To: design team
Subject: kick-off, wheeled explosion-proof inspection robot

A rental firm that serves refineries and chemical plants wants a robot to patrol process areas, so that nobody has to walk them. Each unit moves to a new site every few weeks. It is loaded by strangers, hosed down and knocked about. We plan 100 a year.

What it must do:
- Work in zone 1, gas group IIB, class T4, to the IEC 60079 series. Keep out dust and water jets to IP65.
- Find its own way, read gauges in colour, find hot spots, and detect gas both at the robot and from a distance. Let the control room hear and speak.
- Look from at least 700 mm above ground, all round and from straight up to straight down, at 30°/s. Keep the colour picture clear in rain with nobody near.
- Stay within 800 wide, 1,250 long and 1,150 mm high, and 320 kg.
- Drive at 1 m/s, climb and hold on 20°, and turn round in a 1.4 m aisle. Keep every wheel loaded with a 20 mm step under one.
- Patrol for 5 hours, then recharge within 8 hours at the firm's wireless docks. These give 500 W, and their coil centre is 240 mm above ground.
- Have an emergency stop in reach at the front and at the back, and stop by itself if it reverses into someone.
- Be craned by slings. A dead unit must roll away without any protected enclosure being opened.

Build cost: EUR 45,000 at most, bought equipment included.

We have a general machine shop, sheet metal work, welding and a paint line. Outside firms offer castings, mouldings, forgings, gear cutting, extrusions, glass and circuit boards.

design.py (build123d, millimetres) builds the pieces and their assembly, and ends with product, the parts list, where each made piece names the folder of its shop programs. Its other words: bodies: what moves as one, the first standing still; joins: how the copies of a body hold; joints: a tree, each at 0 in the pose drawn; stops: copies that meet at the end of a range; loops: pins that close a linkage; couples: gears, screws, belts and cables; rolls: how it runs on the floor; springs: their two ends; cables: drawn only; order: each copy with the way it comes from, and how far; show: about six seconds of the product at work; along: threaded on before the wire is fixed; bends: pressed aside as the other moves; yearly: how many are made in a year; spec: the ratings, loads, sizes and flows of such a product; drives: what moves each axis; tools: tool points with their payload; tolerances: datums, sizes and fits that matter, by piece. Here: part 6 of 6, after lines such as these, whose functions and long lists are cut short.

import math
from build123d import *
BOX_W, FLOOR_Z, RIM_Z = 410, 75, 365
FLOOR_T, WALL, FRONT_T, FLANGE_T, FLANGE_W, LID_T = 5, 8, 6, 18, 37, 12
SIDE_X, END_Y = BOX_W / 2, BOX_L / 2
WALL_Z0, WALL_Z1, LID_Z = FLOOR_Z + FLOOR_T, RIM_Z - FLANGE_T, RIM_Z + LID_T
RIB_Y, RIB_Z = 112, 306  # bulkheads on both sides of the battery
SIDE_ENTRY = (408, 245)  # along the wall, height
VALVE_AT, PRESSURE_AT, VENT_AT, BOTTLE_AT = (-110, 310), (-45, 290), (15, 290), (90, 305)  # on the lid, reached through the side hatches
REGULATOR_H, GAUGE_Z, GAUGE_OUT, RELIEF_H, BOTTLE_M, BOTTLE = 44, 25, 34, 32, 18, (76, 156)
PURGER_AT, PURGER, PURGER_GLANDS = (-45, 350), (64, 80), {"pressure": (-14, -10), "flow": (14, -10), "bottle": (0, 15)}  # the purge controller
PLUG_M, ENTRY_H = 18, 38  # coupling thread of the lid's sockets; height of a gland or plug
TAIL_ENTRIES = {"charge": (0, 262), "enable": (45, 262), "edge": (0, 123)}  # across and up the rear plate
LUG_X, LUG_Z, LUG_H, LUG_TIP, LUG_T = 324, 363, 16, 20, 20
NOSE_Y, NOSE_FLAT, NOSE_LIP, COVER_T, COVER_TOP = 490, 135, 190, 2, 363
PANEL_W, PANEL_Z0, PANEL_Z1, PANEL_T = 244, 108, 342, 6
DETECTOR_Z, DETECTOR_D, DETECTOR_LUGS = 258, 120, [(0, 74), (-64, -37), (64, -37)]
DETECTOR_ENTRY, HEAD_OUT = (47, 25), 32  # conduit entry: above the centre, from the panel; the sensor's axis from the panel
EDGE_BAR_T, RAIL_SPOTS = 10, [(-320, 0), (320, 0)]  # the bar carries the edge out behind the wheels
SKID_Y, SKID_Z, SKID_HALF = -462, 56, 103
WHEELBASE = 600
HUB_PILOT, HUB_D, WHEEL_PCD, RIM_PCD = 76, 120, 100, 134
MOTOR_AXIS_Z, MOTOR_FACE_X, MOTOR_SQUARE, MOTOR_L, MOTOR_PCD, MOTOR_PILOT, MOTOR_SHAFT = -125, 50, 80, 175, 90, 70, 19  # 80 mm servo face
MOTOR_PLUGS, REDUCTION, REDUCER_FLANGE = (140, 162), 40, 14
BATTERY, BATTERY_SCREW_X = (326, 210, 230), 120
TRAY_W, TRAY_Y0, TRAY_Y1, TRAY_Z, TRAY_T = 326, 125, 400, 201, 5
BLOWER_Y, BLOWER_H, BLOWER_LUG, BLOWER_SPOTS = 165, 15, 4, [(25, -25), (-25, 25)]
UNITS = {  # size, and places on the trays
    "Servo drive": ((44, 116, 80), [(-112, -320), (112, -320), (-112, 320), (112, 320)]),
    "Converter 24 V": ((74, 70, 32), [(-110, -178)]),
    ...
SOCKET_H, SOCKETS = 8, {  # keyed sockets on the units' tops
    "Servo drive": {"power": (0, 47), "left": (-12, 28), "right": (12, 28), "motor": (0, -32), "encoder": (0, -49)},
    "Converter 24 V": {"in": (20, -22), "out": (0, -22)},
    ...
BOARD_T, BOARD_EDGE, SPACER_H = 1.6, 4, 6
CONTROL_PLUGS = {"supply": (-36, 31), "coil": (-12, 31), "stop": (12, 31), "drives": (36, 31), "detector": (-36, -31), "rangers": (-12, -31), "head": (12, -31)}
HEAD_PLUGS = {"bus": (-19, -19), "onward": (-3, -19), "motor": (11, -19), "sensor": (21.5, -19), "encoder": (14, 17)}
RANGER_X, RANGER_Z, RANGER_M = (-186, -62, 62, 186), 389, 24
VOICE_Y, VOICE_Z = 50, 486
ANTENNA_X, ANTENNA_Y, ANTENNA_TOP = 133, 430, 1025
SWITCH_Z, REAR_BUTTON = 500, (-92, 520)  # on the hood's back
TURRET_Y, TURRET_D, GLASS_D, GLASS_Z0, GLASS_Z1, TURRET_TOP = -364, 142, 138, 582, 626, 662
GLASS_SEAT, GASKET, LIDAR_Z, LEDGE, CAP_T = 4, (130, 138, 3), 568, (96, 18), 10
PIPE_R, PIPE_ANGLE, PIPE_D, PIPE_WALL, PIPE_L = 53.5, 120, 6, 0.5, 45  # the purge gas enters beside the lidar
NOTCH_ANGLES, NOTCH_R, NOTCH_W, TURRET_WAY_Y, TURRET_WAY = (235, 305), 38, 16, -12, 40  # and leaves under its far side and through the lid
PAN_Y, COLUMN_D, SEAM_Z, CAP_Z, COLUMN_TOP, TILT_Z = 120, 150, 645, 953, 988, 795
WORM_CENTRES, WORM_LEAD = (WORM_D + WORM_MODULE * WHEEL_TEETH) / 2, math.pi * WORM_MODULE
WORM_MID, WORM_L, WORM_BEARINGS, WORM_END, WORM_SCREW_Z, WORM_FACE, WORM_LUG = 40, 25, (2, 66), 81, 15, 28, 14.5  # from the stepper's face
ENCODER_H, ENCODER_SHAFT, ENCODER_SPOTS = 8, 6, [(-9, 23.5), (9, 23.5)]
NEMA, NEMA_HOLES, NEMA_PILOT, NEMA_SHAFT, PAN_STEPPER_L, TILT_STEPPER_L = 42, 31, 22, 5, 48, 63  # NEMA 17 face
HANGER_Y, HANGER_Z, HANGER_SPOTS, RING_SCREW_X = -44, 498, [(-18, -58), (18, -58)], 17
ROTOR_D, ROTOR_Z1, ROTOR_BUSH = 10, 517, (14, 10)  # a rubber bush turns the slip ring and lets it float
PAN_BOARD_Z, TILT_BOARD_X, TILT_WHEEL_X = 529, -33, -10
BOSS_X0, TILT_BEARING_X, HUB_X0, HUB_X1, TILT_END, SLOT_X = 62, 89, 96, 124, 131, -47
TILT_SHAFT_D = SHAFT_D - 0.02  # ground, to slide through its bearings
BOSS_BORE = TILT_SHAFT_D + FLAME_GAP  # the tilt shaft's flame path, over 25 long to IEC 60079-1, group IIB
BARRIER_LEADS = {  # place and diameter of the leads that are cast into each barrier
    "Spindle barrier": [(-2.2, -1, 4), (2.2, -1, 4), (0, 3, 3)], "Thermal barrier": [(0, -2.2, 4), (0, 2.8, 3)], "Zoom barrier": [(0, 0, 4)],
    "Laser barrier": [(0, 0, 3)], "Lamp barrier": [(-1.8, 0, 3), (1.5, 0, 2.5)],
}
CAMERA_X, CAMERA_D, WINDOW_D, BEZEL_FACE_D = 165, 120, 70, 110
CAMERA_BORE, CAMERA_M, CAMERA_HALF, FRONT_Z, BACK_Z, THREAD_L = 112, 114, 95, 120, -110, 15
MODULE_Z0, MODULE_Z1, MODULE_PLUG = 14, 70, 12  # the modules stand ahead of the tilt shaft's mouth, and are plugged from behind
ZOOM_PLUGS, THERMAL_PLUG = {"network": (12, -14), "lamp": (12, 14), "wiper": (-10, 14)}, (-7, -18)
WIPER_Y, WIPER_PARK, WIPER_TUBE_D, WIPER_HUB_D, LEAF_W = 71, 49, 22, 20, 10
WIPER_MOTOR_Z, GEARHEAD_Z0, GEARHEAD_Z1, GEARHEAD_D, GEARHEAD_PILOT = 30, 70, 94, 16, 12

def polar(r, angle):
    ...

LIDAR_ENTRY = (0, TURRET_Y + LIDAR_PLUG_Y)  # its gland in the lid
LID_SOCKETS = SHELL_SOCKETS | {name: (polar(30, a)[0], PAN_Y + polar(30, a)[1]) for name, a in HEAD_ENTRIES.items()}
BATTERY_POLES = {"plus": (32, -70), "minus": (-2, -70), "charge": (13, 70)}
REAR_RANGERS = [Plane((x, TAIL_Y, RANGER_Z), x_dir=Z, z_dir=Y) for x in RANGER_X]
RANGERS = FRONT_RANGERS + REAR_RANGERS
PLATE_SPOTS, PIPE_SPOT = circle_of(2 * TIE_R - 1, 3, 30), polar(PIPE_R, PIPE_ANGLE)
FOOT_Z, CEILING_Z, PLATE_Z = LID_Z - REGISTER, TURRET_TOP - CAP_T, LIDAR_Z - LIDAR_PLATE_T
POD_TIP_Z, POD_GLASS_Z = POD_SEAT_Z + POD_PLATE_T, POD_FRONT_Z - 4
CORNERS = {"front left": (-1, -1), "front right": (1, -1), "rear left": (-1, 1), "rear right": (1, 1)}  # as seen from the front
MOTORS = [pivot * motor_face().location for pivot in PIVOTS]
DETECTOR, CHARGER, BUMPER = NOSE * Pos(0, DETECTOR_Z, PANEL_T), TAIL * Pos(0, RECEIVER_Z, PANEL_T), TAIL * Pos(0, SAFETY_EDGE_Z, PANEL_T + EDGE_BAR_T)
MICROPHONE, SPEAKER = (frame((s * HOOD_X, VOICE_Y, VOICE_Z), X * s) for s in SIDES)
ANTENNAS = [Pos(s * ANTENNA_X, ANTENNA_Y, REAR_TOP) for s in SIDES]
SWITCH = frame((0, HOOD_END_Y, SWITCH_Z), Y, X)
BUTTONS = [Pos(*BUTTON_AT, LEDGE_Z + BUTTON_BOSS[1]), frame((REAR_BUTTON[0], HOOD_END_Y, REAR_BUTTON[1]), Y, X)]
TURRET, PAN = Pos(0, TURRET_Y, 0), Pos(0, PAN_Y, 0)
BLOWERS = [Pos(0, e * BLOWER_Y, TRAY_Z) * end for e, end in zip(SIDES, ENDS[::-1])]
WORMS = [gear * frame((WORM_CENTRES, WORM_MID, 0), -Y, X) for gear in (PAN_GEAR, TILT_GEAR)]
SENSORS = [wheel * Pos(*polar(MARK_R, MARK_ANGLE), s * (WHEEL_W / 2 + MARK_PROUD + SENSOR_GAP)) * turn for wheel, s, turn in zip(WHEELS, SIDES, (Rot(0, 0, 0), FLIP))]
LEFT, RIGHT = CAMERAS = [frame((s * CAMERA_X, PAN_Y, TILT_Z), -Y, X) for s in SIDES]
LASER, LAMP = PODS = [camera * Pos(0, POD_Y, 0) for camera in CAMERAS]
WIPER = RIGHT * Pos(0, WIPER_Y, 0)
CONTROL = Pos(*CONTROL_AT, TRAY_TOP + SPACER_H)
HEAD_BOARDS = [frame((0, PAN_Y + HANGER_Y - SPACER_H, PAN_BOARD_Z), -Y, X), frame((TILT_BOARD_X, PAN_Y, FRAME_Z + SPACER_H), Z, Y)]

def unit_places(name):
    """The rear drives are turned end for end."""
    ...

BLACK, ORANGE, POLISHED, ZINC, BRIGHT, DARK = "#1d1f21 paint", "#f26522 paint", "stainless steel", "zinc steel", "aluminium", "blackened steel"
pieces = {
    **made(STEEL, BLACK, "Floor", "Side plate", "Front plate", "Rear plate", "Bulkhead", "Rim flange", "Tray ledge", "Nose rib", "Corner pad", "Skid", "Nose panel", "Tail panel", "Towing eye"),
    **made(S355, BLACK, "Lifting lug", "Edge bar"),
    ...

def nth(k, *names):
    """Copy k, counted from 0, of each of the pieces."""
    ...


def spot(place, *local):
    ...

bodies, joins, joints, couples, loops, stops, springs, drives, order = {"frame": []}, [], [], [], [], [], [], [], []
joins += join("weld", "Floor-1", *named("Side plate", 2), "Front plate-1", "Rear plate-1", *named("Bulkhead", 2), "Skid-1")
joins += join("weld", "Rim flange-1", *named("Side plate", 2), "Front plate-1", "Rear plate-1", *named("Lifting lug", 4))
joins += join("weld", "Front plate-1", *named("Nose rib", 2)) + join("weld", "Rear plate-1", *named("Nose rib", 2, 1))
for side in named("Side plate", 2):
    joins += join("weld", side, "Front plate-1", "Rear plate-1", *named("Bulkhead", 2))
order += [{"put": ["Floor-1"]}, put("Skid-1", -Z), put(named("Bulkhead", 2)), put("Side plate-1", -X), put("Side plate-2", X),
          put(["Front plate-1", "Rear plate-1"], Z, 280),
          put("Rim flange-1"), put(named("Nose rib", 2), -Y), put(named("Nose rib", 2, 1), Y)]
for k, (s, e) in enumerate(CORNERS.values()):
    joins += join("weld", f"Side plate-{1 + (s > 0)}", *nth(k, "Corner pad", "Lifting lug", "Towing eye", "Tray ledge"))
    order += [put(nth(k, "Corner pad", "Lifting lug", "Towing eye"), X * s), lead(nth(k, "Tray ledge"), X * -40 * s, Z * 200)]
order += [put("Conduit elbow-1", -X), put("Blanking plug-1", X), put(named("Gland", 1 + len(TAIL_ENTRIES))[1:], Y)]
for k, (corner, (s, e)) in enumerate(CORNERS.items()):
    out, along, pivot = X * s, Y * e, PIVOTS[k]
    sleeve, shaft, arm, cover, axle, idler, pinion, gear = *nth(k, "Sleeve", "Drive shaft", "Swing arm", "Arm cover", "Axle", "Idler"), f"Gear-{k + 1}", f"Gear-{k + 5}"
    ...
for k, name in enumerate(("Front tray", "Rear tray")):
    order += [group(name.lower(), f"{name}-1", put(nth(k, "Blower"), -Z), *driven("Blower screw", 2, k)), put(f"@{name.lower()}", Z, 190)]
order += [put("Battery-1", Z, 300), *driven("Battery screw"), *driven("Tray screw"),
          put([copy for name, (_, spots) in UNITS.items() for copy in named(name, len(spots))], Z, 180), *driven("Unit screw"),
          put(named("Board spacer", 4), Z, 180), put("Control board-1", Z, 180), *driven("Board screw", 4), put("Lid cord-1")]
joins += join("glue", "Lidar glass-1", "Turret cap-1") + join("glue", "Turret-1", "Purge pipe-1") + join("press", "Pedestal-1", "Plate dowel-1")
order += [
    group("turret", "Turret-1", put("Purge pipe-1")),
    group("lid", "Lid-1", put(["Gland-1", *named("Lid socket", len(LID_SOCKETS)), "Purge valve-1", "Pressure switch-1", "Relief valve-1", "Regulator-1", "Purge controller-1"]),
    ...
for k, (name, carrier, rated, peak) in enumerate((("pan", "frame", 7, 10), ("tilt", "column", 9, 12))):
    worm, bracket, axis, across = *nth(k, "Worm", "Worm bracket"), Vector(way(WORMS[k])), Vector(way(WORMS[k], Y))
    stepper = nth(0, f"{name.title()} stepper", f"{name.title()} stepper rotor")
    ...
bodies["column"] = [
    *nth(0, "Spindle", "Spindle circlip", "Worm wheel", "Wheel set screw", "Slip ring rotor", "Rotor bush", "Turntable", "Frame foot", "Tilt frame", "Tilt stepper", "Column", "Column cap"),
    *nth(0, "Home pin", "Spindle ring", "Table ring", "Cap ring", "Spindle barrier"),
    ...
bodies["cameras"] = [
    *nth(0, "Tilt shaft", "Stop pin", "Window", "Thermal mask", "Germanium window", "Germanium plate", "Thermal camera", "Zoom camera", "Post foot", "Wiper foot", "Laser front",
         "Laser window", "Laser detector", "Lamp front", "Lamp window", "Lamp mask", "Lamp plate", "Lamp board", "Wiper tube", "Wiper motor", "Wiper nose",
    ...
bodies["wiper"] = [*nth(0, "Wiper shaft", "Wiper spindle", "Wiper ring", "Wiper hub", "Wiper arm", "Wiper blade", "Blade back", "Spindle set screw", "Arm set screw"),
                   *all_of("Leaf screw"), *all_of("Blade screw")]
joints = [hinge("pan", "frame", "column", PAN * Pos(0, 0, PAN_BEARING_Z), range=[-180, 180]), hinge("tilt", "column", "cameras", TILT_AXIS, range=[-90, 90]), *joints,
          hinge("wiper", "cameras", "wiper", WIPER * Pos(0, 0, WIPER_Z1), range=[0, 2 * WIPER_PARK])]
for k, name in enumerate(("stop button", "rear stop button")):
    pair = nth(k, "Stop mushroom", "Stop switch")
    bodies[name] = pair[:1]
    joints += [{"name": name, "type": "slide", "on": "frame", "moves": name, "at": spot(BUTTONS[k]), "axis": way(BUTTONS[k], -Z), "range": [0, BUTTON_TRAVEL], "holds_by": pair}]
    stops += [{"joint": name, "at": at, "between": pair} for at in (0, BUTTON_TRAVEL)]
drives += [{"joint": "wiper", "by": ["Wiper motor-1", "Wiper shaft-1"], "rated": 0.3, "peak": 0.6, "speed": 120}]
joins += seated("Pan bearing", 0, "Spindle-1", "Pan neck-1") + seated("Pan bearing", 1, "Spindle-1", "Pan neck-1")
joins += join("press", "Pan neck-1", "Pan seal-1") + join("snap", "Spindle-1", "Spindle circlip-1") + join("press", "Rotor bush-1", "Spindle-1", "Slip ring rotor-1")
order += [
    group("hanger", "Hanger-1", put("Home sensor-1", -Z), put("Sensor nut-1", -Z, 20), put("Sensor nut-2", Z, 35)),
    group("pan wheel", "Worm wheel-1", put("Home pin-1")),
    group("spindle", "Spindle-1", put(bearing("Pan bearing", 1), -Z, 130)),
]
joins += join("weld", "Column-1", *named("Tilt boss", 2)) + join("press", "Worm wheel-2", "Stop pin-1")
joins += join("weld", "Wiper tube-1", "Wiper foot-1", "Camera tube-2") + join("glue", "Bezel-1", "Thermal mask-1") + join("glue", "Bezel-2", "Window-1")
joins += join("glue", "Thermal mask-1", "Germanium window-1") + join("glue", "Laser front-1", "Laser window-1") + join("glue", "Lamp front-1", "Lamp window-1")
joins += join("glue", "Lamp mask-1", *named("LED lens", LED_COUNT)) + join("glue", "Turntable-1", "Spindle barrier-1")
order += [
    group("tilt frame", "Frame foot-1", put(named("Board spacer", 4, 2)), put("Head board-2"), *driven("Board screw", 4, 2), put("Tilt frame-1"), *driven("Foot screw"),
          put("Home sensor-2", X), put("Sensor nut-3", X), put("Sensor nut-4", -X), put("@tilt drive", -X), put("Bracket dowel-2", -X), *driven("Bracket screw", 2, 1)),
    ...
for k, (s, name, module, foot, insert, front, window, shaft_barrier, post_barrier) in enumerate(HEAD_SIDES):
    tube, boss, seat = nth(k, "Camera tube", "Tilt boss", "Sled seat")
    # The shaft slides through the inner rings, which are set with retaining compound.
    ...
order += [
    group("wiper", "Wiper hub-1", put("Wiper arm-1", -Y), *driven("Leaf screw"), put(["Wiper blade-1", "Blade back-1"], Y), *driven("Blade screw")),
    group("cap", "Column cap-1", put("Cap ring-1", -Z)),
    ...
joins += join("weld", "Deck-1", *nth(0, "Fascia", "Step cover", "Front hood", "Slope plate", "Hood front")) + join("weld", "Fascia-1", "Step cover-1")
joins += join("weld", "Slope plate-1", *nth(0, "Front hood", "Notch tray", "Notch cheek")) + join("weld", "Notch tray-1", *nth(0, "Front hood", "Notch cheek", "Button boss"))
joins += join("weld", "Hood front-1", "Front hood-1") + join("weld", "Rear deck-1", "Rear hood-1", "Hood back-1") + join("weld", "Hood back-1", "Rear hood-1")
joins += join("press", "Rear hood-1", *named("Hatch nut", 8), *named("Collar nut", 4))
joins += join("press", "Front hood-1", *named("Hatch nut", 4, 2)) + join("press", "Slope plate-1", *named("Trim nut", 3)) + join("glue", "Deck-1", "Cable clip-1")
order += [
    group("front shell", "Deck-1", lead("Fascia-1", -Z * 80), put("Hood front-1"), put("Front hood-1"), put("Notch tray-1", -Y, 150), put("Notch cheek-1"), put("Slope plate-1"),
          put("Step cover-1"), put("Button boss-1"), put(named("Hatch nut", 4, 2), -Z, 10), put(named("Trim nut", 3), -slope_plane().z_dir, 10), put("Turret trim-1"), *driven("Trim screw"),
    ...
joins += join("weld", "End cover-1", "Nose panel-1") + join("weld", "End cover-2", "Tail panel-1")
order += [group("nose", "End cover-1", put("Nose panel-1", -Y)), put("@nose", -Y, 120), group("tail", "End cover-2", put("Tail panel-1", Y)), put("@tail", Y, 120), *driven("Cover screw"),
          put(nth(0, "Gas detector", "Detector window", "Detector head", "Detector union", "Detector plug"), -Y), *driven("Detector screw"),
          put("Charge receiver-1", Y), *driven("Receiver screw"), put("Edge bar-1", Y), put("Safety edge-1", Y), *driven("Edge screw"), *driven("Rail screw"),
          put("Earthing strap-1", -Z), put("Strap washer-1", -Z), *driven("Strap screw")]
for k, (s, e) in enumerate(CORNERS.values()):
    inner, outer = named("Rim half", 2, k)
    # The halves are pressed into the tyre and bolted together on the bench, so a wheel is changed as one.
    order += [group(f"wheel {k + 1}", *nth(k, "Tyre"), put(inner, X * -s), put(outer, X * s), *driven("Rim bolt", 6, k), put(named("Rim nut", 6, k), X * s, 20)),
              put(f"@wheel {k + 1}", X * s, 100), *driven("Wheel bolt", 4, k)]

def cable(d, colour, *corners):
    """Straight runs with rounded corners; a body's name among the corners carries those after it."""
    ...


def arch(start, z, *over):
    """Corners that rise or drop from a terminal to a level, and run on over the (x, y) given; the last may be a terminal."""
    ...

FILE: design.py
def socket(name, which, k=0):
    return spot(unit_places(name)[k], *SOCKETS[name][which], UNITS[name][0][2] + SOCKET_H)


def control(plug):
    return spot(CONTROL, *CONTROL_PLUGS[plug], BOARD_T)


def head(k, plug, out):
    """The corners at a head board's plug: on the board, and so far out from it."""
    return [spot(HEAD_BOARDS[k], *HEAD_PLUGS[plug], BOARD_T + z) for z in (0, out)]


def pole(name, end):
    x, y = BATTERY_POLES[name]
    return x, y + 11 * end, POLE_Z


def at_tail(entry, y):
    x, z = TAIL_ENTRIES[entry]
    return x, y, z


def stem_lead(angle):
    """Where a lead leaves the purge controller's stem, under the lid."""
    return spot(Pos(*PURGER_AT), *polar(6, angle), RIM_Z)


def purger(gland):
    return spot(Pos(*PURGER_AT, LID_Z), *PURGER_GLANDS[gland], PURGER[1] + SOCKET_H)


def onward(name):
    """Where a second lead is looped on from a socket, under the lid."""
    return below[name][0] + 6, *below[name][1:]


def module_plug(camera, plug, back):
    """The corners at a camera module's plug: so far behind the tilt axis, and on the plug."""
    return [spot(camera, *plug, z) for z in (-back, MODULE_Z0 - MODULE_PLUG)]


def slack(name, r, first, last):
    """A lead that rises from its plug in the pedestal and lies in most of a turn, so that the head lifts 150 to be unplugged."""
    return [above[name], (*LID_SOCKETS[name], COIL_Z), *(spot(PAN, *polar(r, a), COIL_Z + 10 * (a - first) / (last - first)) for a in range(first, last + 1, 40))]


POLE_Z, HIGH_RUN, SIDE_RUN, COIL_Z = WALL_Z0 + BATTERY[2] + 10, 344, 180, 436
ELBOW_X, RING_Z0, PLUG_Z, BLOWER_Z, TRAY_GAP = -SIDE_X - 26, HANGER_Z - 34, LID_Z + ENTRY_H, TRAY_Z - BLOWER_H / 2, (TRAY_Y0 + RIB_Y + WALL / 2) / 2
LASER_LEAD_Z = TILT_Z + BARRIER_LEADS["Thermal barrier"][1][1]
below, above = ({name: (*at, z) for name, at in LID_SOCKETS.items()} for z in (RIM_Z, PLUG_Z))

# Rails
#   48 V steady: battery (50 Ah, 100 A peak) > 15 A fuse > bus block, 2.5 mm2; feeds both converters, 8 A. The receiver charges the battery with 9 A through its own output relay and a 15 A fuse.
#   12 V, 1 W, intrinsically safe and always on: battery > purge controller and its sensors.
#   48 V switched: battery > 80 A fuse > contactor > bus block, 16 mm2 > a 25 A fuse and 2 x 4 mm2 for each drive, 20 A rated and 30 A peak.
#   24 V, 10 A converter: control board, 5 A fuse. Behind it, 1 A fuse: rangers and gas detector; 2 A fuse: head boards, cameras, lamp and laser, 1.2 A.
#   24 V stopped: control board > the safety edge's relay and both stop buttons > contactor's coil, and 2 A fuse > pan, tilt and wiper motors, 1.6 A. The slip ring's ways bear 2 A.
#   12 V, 10 A converter: computer with the rear blower 3.2 A, radio 0.5 A, Ethernet switch 0.3 A, lidar 0.7 A, front blower 0.2 A.
# Loads
#   Wheel motors and their brakes: each from its servo drive, by a 4 x 2.5 + 2 x 0.5 mm2 cable; encoders by a screened cable.
#   Stop buttons and edge relay: their first contacts feed the stopped rail in series, so each cuts all seven drives, and the spring brakes close.
#     The relay takes 24 V from the stop lead. The safety edge lies alone on its intrinsically safe input, 10 mA, and the relay drops when the edge is pressed or its lead breaks.
#     The control board reads the buttons' second contacts and the contactor's auxiliary one, and closes the contactor again only on command.
#   Purge controller: one contact lies in the battery's enable loop, which switches its main and charge poles, and one in the receiver's, so without them nothing in box or turret is live.
#     They close only after the main switch's key has been turned to reset and the relief valve's flow switch has then seen 50 l/min for 10 minutes: 500 l from a shop cylinder,
#     5.7 times the 87 l that the box holds at 250 mbar, which leaves 0.1 % of oxygen. The main switch at off opens them; under 5 mbar the pressure switch does, and that latches.
#     It sends the pressures of box and bottle through the Zener barrier to the computer, which warns and drives home at 30 bar, with 15 l left.
#   CAN, one line with 120 ohm at each end: computer > four drives > control board > pan board > slip ring > tilt board > laser detector.
#   Pan and tilt steppers, 1.7 A, their encoders and home sensors: each from its head board.
#   Cameras: each on its own port of the switch, with 24 V, through the slip ring and the tilt shaft; the zoom camera's lead also carries the stopped rail for the wiper.
#   Lamp and wiper motor with its encoder: from the zoom camera. Laser detector: 24 V and CAN by its own lead from the tilt board's onward plug.
#   Rangers, front and rear, and gas detector: 24 V and RS-485 from the control board. Lidar: 12 V and Ethernet from its interface box.
#   Microphone: computer, through the Zener barrier. Speaker: computer. Antennas: radio, through the isolator.
# The leads under the lid lie in bights, so that it lifts 180 to be unplugged from the trays.
cables = [
    cable(8, "red", pole("plus", -1), *arch(socket("Fuse holder", "in"), POLE_Z)[::-1]),
    cable(8, "red", *arch(socket("Fuse holder", "out"), 299, socket("Contactor", "in"))),
    cable(8, "red", *arch(socket("Contactor", "out"), 299, socket("Bus block", "switched"))),
    cable(8, "black", pole("minus", -1), *arch(socket("Bus block", "minus"), POLE_Z)[::-1]),
    cable(4, "red", *arch(socket("Fuse holder", "steady"), 262, socket("Bus block", "steady"))),
    cable(7, "black", *(at_tail("charge", y) for y in (NOSE_Y + PANEL_T, 396)), *arch(socket("Charge fuse", "in"), POLE_Z + 6, at_tail("charge", 396)[:2])[::-1]),
    cable(6, "blue", at_tail("enable", NOSE_Y + PANEL_T), *arch(at_tail("enable", 390), HIGH_RUN - 4, stem_lead(45))),
    cable(6, "blue", at_tail("edge", NOSE_Y + PANEL_T + EDGE_BAR_T), *arch(at_tail("edge", 415), 235, (80, 395)), *arch(socket("Edge relay", "edge"), HIGH_RUN + 12, (80, 395))[::-1]),
    cable(4, "yellow", *arch(onward("stop"), HIGH_RUN + 4, (-158, -150), (-158, 240), (-100, 345), below["rear stop"])),
    cable(6, "yellow", *arch(above["rear stop"], REAR_BUTTON[1]), spot(BUTTONS[1], 0, 0, -48)),
    cable(7, "black", *arch(socket("Charge fuse", "out"), POLE_Z), pole("charge", 1)),
    cable(5, "grey", *arch(socket("Bus block", "24 V"), 274, socket("Converter 24 V", "in"))),
    cable(5, "grey", *arch(socket("Bus block", "12 V"), 274, socket("Converter 12 V", "in"))),
    cable(4, "grey", *arch(socket("Converter 24 V", "out"), 260, (-72, -255), control("supply"))),
    cable(3, "grey", *arch(control("coil"), 284, (-25, -285), (-64, -275), (-64, -164), socket("Contactor", "coil"))),
    cable(4, "grey", *arch(socket("Converter 12 V", "radio"), 320, socket("Radio", "power"))),
    cable(4, "grey", *arch(socket("Converter 12 V", "computer"), 320, (86, 230), socket("Computer", "power"))),
    cable(4, "grey", *arch(socket("Converter 12 V", "lidar"), 327, (112, 100), (-20, 125), socket("Lidar interface", "power"))),
    cable(3, "grey", *arch(socket("Converter 12 V", "blower"), 262, (0, -TRAY_GAP)), (0, -TRAY_GAP, BLOWER_Z), spot(BLOWERS[0], 0, -28, -BLOWER_H / 2)),
    cable(3, "grey", *arch(socket("Computer", "blower"), 285, (56, 135), (0, TRAY_GAP)), (0, TRAY_GAP, BLOWER_Z), spot(BLOWERS[1], 0, -28, -BLOWER_H / 2)),
    cable(4, "grey", *arch(socket("Radio", "onward"), 258, socket("Ethernet switch", "power"))),
    cable(4, "blue", *arch(socket("Radio", "network"), 258, socket("Ethernet switch", "radio"))),
    cable(4, "blue", *arch(socket("Ethernet switch", "computer"), 285, socket("Computer", "network"))),
    cable(4, "blue", *arch(socket("Ethernet switch", "lidar"), 275, socket("Lidar interface", "network"))),
    cable(4, "violet", *arch(socket("Computer", "can"), 316, socket("Servo drive", "right", 2))),
    cable(4, "violet", *arch(socket("Servo drive", "left", 2), 309, socket("Servo drive", "right", 3))),
    cable(4, "violet", *arch(socket("Servo drive", "left", 3), 322, socket("Servo drive", "right", 1))),
    cable(4, "violet", *arch(socket("Servo drive", "left", 1), 309, socket("Servo drive", "right"))),
    cable(4, "violet", *arch(socket("Servo drive", "left"), 316, control("drives"))),
    cable(6, "yellow", *arch(control("stop"), 306, socket("Edge relay", "in"))),
    cable(6, "yellow", *arch(socket("Edge relay", "out"), 306, (-60, -366), (-140, -330)), (-148, -260, HIGH_RUN), *arch(below["stop"], HIGH_RUN)[::-1]),
    cable(6, "yellow", *arch(above["stop"], spot(BUTTONS[0])[2] - 41), spot(BUTTONS[0], 0, RANGER_M / 2, -41)),
    cable(6, "grey", *arch(control("detector"), SIDE_ENTRY[1], (-75, -SIDE_ENTRY[0]), (ELBOW_X + 8, -SIDE_ENTRY[0]))),
    cable(14, POLISHED, (ELBOW_X, -SIDE_ENTRY[0] - 17, SIDE_ENTRY[1]), (ELBOW_X, -480, SIDE_ENTRY[1]), *(spot(DETECTOR, x, *DETECTOR_ENTRY) for x in (-160, -45 - DETECTOR_D / 2))),
    # A turn in the turret lets the lidar lift out.
    cable(6, "blue", *arch(socket("Lidar interface", "lidar"), HIGH_RUN, (-82, 100), (-82, -290), (*LIDAR_ENTRY, 445)),
          *(spot(TURRET, *polar(44, a), z) for a, z in ((180, 455), (240, 465), (300, 475), (360, 485))), *((*LIDAR_ENTRY, z) for z in (495, LIDAR_Z))),
    cable(6, "blue", *arch(socket("Ethernet switch", "zoom"), HIGH_RUN, (-110, 20), (below["zoom"][0], 20), below["zoom"])),
    cable(6, "blue", *slack("zoom", 66, 80, 320), *(spot(PAN, 5, -3, z) for z in (COIL_Z + 10, RING_Z0))),
    cable(6, "blue", *arch(socket("Ethernet switch", "thermal"), HIGH_RUN - 6, (-130, 40), (below["thermal"][0], 40), below["thermal"])),
    cable(6, "blue", *slack("thermal", 76, 200, 440), *(spot(PAN, 0, 6, z) for z in (COIL_Z + 10, RING_Z0))),
    cable(6, "violet", *arch(control("head"), HIGH_RUN - 3, (18, -330), (18, -200), (-50, -100), below["head"])),
    cable(6, "violet", *slack("head", 88, 330, 570), (-19, 36, 465), *head(0, "bus", 32)[::-1]),
    cable(4, "violet", head(0, "onward", 24)[0], *arch(head(0, "onward", 24)[1], 450, spot(PAN, -5, -3, RING_Z0))),
    cable(4, "black", head(0, "motor", 24)[0], *arch(head(0, "motor", 24)[1], 485, spot(WORMS[0], 0, -NEMA / 2, -38))),
    cable(3, "black", head(0, "sensor", 24)[0], *arch(head(0, "sensor", 24)[1], 462, spot(SENSORS[0], 0, 0, -45))),
    cable(3, "black", *head(0, "encoder", 20), (72, PAN_Y - 56, PAN_BOARD_Z + HEAD_PLUGS["encoder"][1]), *(spot(WORMS[0], 0, 11, WORM_END + ENCODER_H + z) for z in (25, 0))),
    cable(3, "violet", "column", *arch(spot(PAN, 0, 3, ROTOR_Z1), 722, head(1, "bus", 0)[0])),
    cable(4, "black", "column", *head(1, "motor", 34), spot(PAN, -48, WORM_CENTRES, 731), *(spot(WORMS[1], 0, y, -38) for y in (-38, -NEMA / 2))),
    cable(3, "black", "column", *arch(head(1, "encoder", 0)[0], 720, spot(WORMS[1], 0, 11, WORM_END + ENCODER_H))),
    cable(3, "black", "column", *head(1, "sensor", 42), spot(PAN, 14, -12, 739), spot(PAN, 50, -12, 739), spot(PAN, 57, 25, 765), spot(SENSORS[1], 0, 0, -57), spot(SENSORS[1], 0, 0, -45)),
    cable(3, "violet", "column", *head(1, "onward", 22), (SLOT_X + 12, PAN_Y - 54, 750), (SLOT_X - 2, PAN_Y - 44, LASER_LEAD_Z),
          "cameras", (SLOT_X - 7, PAN_Y - 24, LASER_LEAD_Z), (SLOT_X - 7, PAN_Y, LASER_LEAD_Z), (-CAMERA_X, PAN_Y, LASER_LEAD_Z), spot(LASER, 0, -26, 0)),
    cable(3, "black", "cameras", *module_plug(RIGHT, ZOOM_PLUGS["lamp"], 25)[::-1], *(spot(RIGHT, 0, 36, z) for z in (-25, -1.8)), spot(LAMP, 0, 0, -1.8), spot(LAMP, 0, 0, POD_TIP_Z)),
    cable(2.5, "black", "cameras", *module_plug(RIGHT, ZOOM_PLUGS["wiper"], 20)[::-1], *(spot(RIGHT, 0, 30, z) for z in (-20, 1.5)), spot(WIPER, 0, 0, 1.5), spot(WIPER, 0, 0, WIPER_MOTOR_Z)),
    # The purge hose, 8 x 6: the gas enters round the lidar, and sweeps turret, front bay, battery and rear bay on its way to the relief valve.
    cable(8, "white", *arch((*VALVE_AT, RIM_Z), HIGH_RUN - 14, (-125, 240), (-125, -270), (0, TURRET_Y + TURRET_WAY_Y, 450)), *(spot(TURRET, *PIPE_SPOT, z) for z in (495, PLATE_Z - PIPE_L))),
    cable(4, "blue", *arch((PURGER_AT[0], 95, POLE_Z - 10), HIGH_RUN - 12, stem_lead(225))),
    cable(4, "blue", *arch(stem_lead(315), HIGH_RUN + 3, below["switch"])),
    cable(4, "grey", *arch(socket("Computer", "purge"), 304, socket("Zener barrier", "bus safe"))),
    cable(4, "blue", *arch(socket("Zener barrier", "bus field"), 322, (-20, 240), (-70, 320), stem_lead(135))),
    cable(4, "blue", *arch((*PRESSURE_AT, PLUG_Z), 485, purger("pressure"))),
    cable(4, "blue", *arch((*VENT_AT, LID_Z + RELIEF_H), 485, purger("flow"))),
    cable(4, "blue", *(spot(Pos(*BOTTLE_AT, LID_Z), -GAUGE_OUT - x, 0, GAUGE_Z) for x in (0, 16)), *arch(purger("bottle"), 492, (BOTTLE_AT[0] - GAUGE_OUT - 16, BOTTLE_AT[1]))[::-1]),

    # The nose cover's bonding lead hangs under the right corner and ends on the skid; its lugs aren't drawn
    cable(8, "black", (SIDE_X - 4, -END_Y - 6, FLOOR_Z + 12), (SIDE_X - 16, -END_Y - 10, SKID_Z), (SKID_HALF + 35, SKID_Y + 8, SKID_Z - 5), (SKID_HALF - 20, SKID_Y, SKID_Z - 4)),
    cable(6, "grey", *arch(above["switch"], SWITCH_Z), spot(SWITCH, 0, 0, -14)),
    cable(4, "black", *arch(socket("Computer", "microphone"), 298, socket("Zener barrier", "safe"))),
    cable(6, "blue", *arch(socket("Zener barrier", "field"), HIGH_RUN - 10, (-140, 153), below["microphone"])),
    cable(6, "black", *arch(socket("Computer", "speaker"), HIGH_RUN - 12, below["speaker"])),
]
for k, (corner, (s, e)) in enumerate(CORNERS.items()):
    cables += [cable(8, "grey", *arch(socket("Bus block", corner), 327 + 5 * e, *[(s * 72, -200), (s * 72, 200)] * (e > 0), socket("Servo drive", "power", k)))]
    for d, colour, which, along in zip((8, 6), ("orange", "green"), ("motor", "encoder"), MOTOR_PLUGS):
        plug = spot(MOTORS[k], MOTOR_SQUARE / 2 + 12, 0, -along)
        cables += [cable(d, colour, plug, (s * SIDE_RUN, *plug[1:]), (s * SIDE_RUN, plug[1], 322), *arch(socket("Servo drive", which, k), 322)[::-1])]
for k, (s, side, voice, place) in enumerate(((-1, "left", "microphone", MICROPHONE), (1, "right", "speaker", SPEAKER))):
    mast, out, slot_x = f"{side} antenna", socket("Antenna isolator", side), SLOT_X + 3 * s
    up, plug = (BARRIER_LEADS["Zoom barrier"][0][1], ZOOM_PLUGS["network"]) if s > 0 else (BARRIER_LEADS["Thermal barrier"][0][1], THERMAL_PLUG)
    cables += [
        cable(6, "black" if s > 0 else "blue", *arch(above[voice], VOICE_Z, (above[voice][0], VOICE_Y)), spot(place, 0, 0, -14)),
        cable(4, "black", *arch(socket("Radio", side), 272 + 4 * s, socket("Antenna isolator", f"{side} in"))),
        cable(6, "black", *arch(out, HIGH_RUN, (s * (ANTENNA_X + 20), out[1]), below[mast])),
        cable(6, "black", *arch(above[mast], 450), (s * ANTENNA_X, ANTENNA_Y, 550), spot(ANTENNAS[k], 0, 0, -14)),
        # A loose loop before the tilt shaft's slot takes up the tilt, and a bight behind the module lets it be plugged.
        cable(4, "blue", "column", spot(PAN, 2.2 * s, -1, ROTOR_Z1), spot(PAN, 2.2 * s, -1, 712), (slot_x + 22, PAN_Y - 52, 735), (slot_x + 8, PAN_Y - 48, TILT_Z),
              "cameras", (slot_x, PAN_Y - 26, TILT_Z + up), (slot_x, PAN_Y, TILT_Z + up), *(spot(CAMERAS[k], -18 * s, up, z) for z in (0, -50)), *module_plug(CAMERAS[k], plug, 50)),
    ]
chain = [RANGERS[n].location for n in (5, 3, 2, 1, 0, 4)]
cables += [cable(6, "grey", *arch(control("rangers"), HIGH_RUN - 6, (45, -250), (130, -215), below["rangers"])),
           cable(6, "grey", *arch(above["rangers"], 436, (130, -410)), *(spot(chain[0], 6, 0, -z) for z in (150, 30)))]
rear = [face.location for face in REAR_RANGERS]
cables += [cable(4, "grey", *arch(onward("rangers"), HIGH_RUN + 4, (158, -150), (158, 240), (100, 345), below["rear rangers"])),
           cable(6, "grey", *arch(above["rear rangers"], 440, spot(rear[2], 9, 0, -75)), spot(rear[2], 9, 0, -30))]
cables += [cable(4, "grey", spot(a, -4, 0, -30), spot(a, -4, 0, -54), spot(b, 4, 0, -54), spot(b, 4, 0, -30)) for row in (chain, rear) for a, b in zip(row, row[1:])]

product = {
    "name": "Wheeled explosion-proof inspection robot",
    "yearly": 100,
    "pieces": pieces,
    "bodies": bodies,
    "joins": joins,
    "joints": joints,
    "couples": couples,
    "loops": loops,
    "stops": stops,
    "springs": springs,
    "bends": [nth(k, "Bump stop", "Damper body") for k in range(len(CORNERS))],
    "drives": drives,
    "cables": cables,
    "tools": [{"on": "Window-1", "at": spot(RIGHT, 0, 0, FRONT_Z), "payload_kg": 0}],  # the head carries nothing but its own sensors
    "rolls": {"along": [0, -1, 0], "wheels": [[f"{corner} wheel", f"Tyre-{k + 1}"] for k, corner in enumerate(CORNERS)]},
    "order": order,
    "tolerances": {
        "together": [["Swing arm", "Arm cover"]],  # their dowel holes are reamed through both, and they stay a pair
        # Both faces of the tilt shaft's flame path are gauged.
        "Tilt boss": {"features": [{"at": [BOSS_BORE / 2, 0, COLUMN_D / 2], "size": "H7", "ra": 1.6}]},
        "Tilt shaft": {"features": [{"at": [TILT_SHAFT_D / 2, 0, COLUMN_D / 2], "size": "h6", "ra": 0.8}]},
    },
    "show": [
        {"move": {"roll": 700}, "seconds": 1.6},
        {"move": {"pan": 70, "tilt": -35}, "seconds": 1.2},
        {"light": True, "move": {"wiper": 2 * WIPER_PARK}, "seconds": 0.7},
        {"move": {"pan": -120, "tilt": 25, "wiper": 0}, "seconds": 1.8},
        {"move": {"pan": 0, "tilt": 0, "roll": 0}, "seconds": 1.5},
    ],
    "spec": {
        "grams": 250000, "size": [700, 1115, 1025], "volts": 48, "watts": 400, "ip": 65, "run_hours": 5,
        "mates": [["Wheel hub-1", f"PCD {WHEEL_PCD}"], ["Worm bracket-1", "NEMA 17"]],
        "loads": [{"on": "Lifting lug-1", "newtons": 1400, "way": [0, 0, 1], "at": [LUG_TIP + 10 - LUG_X, -WHEELBASE / 2, LUG_Z - LUG_H]},  # half the robot on one sling
                  *({"in": copy, "bar": 12} for copy in nth(0, "Pedestal", "Column", "Camera tube", "Pod cup"))],
    },
}
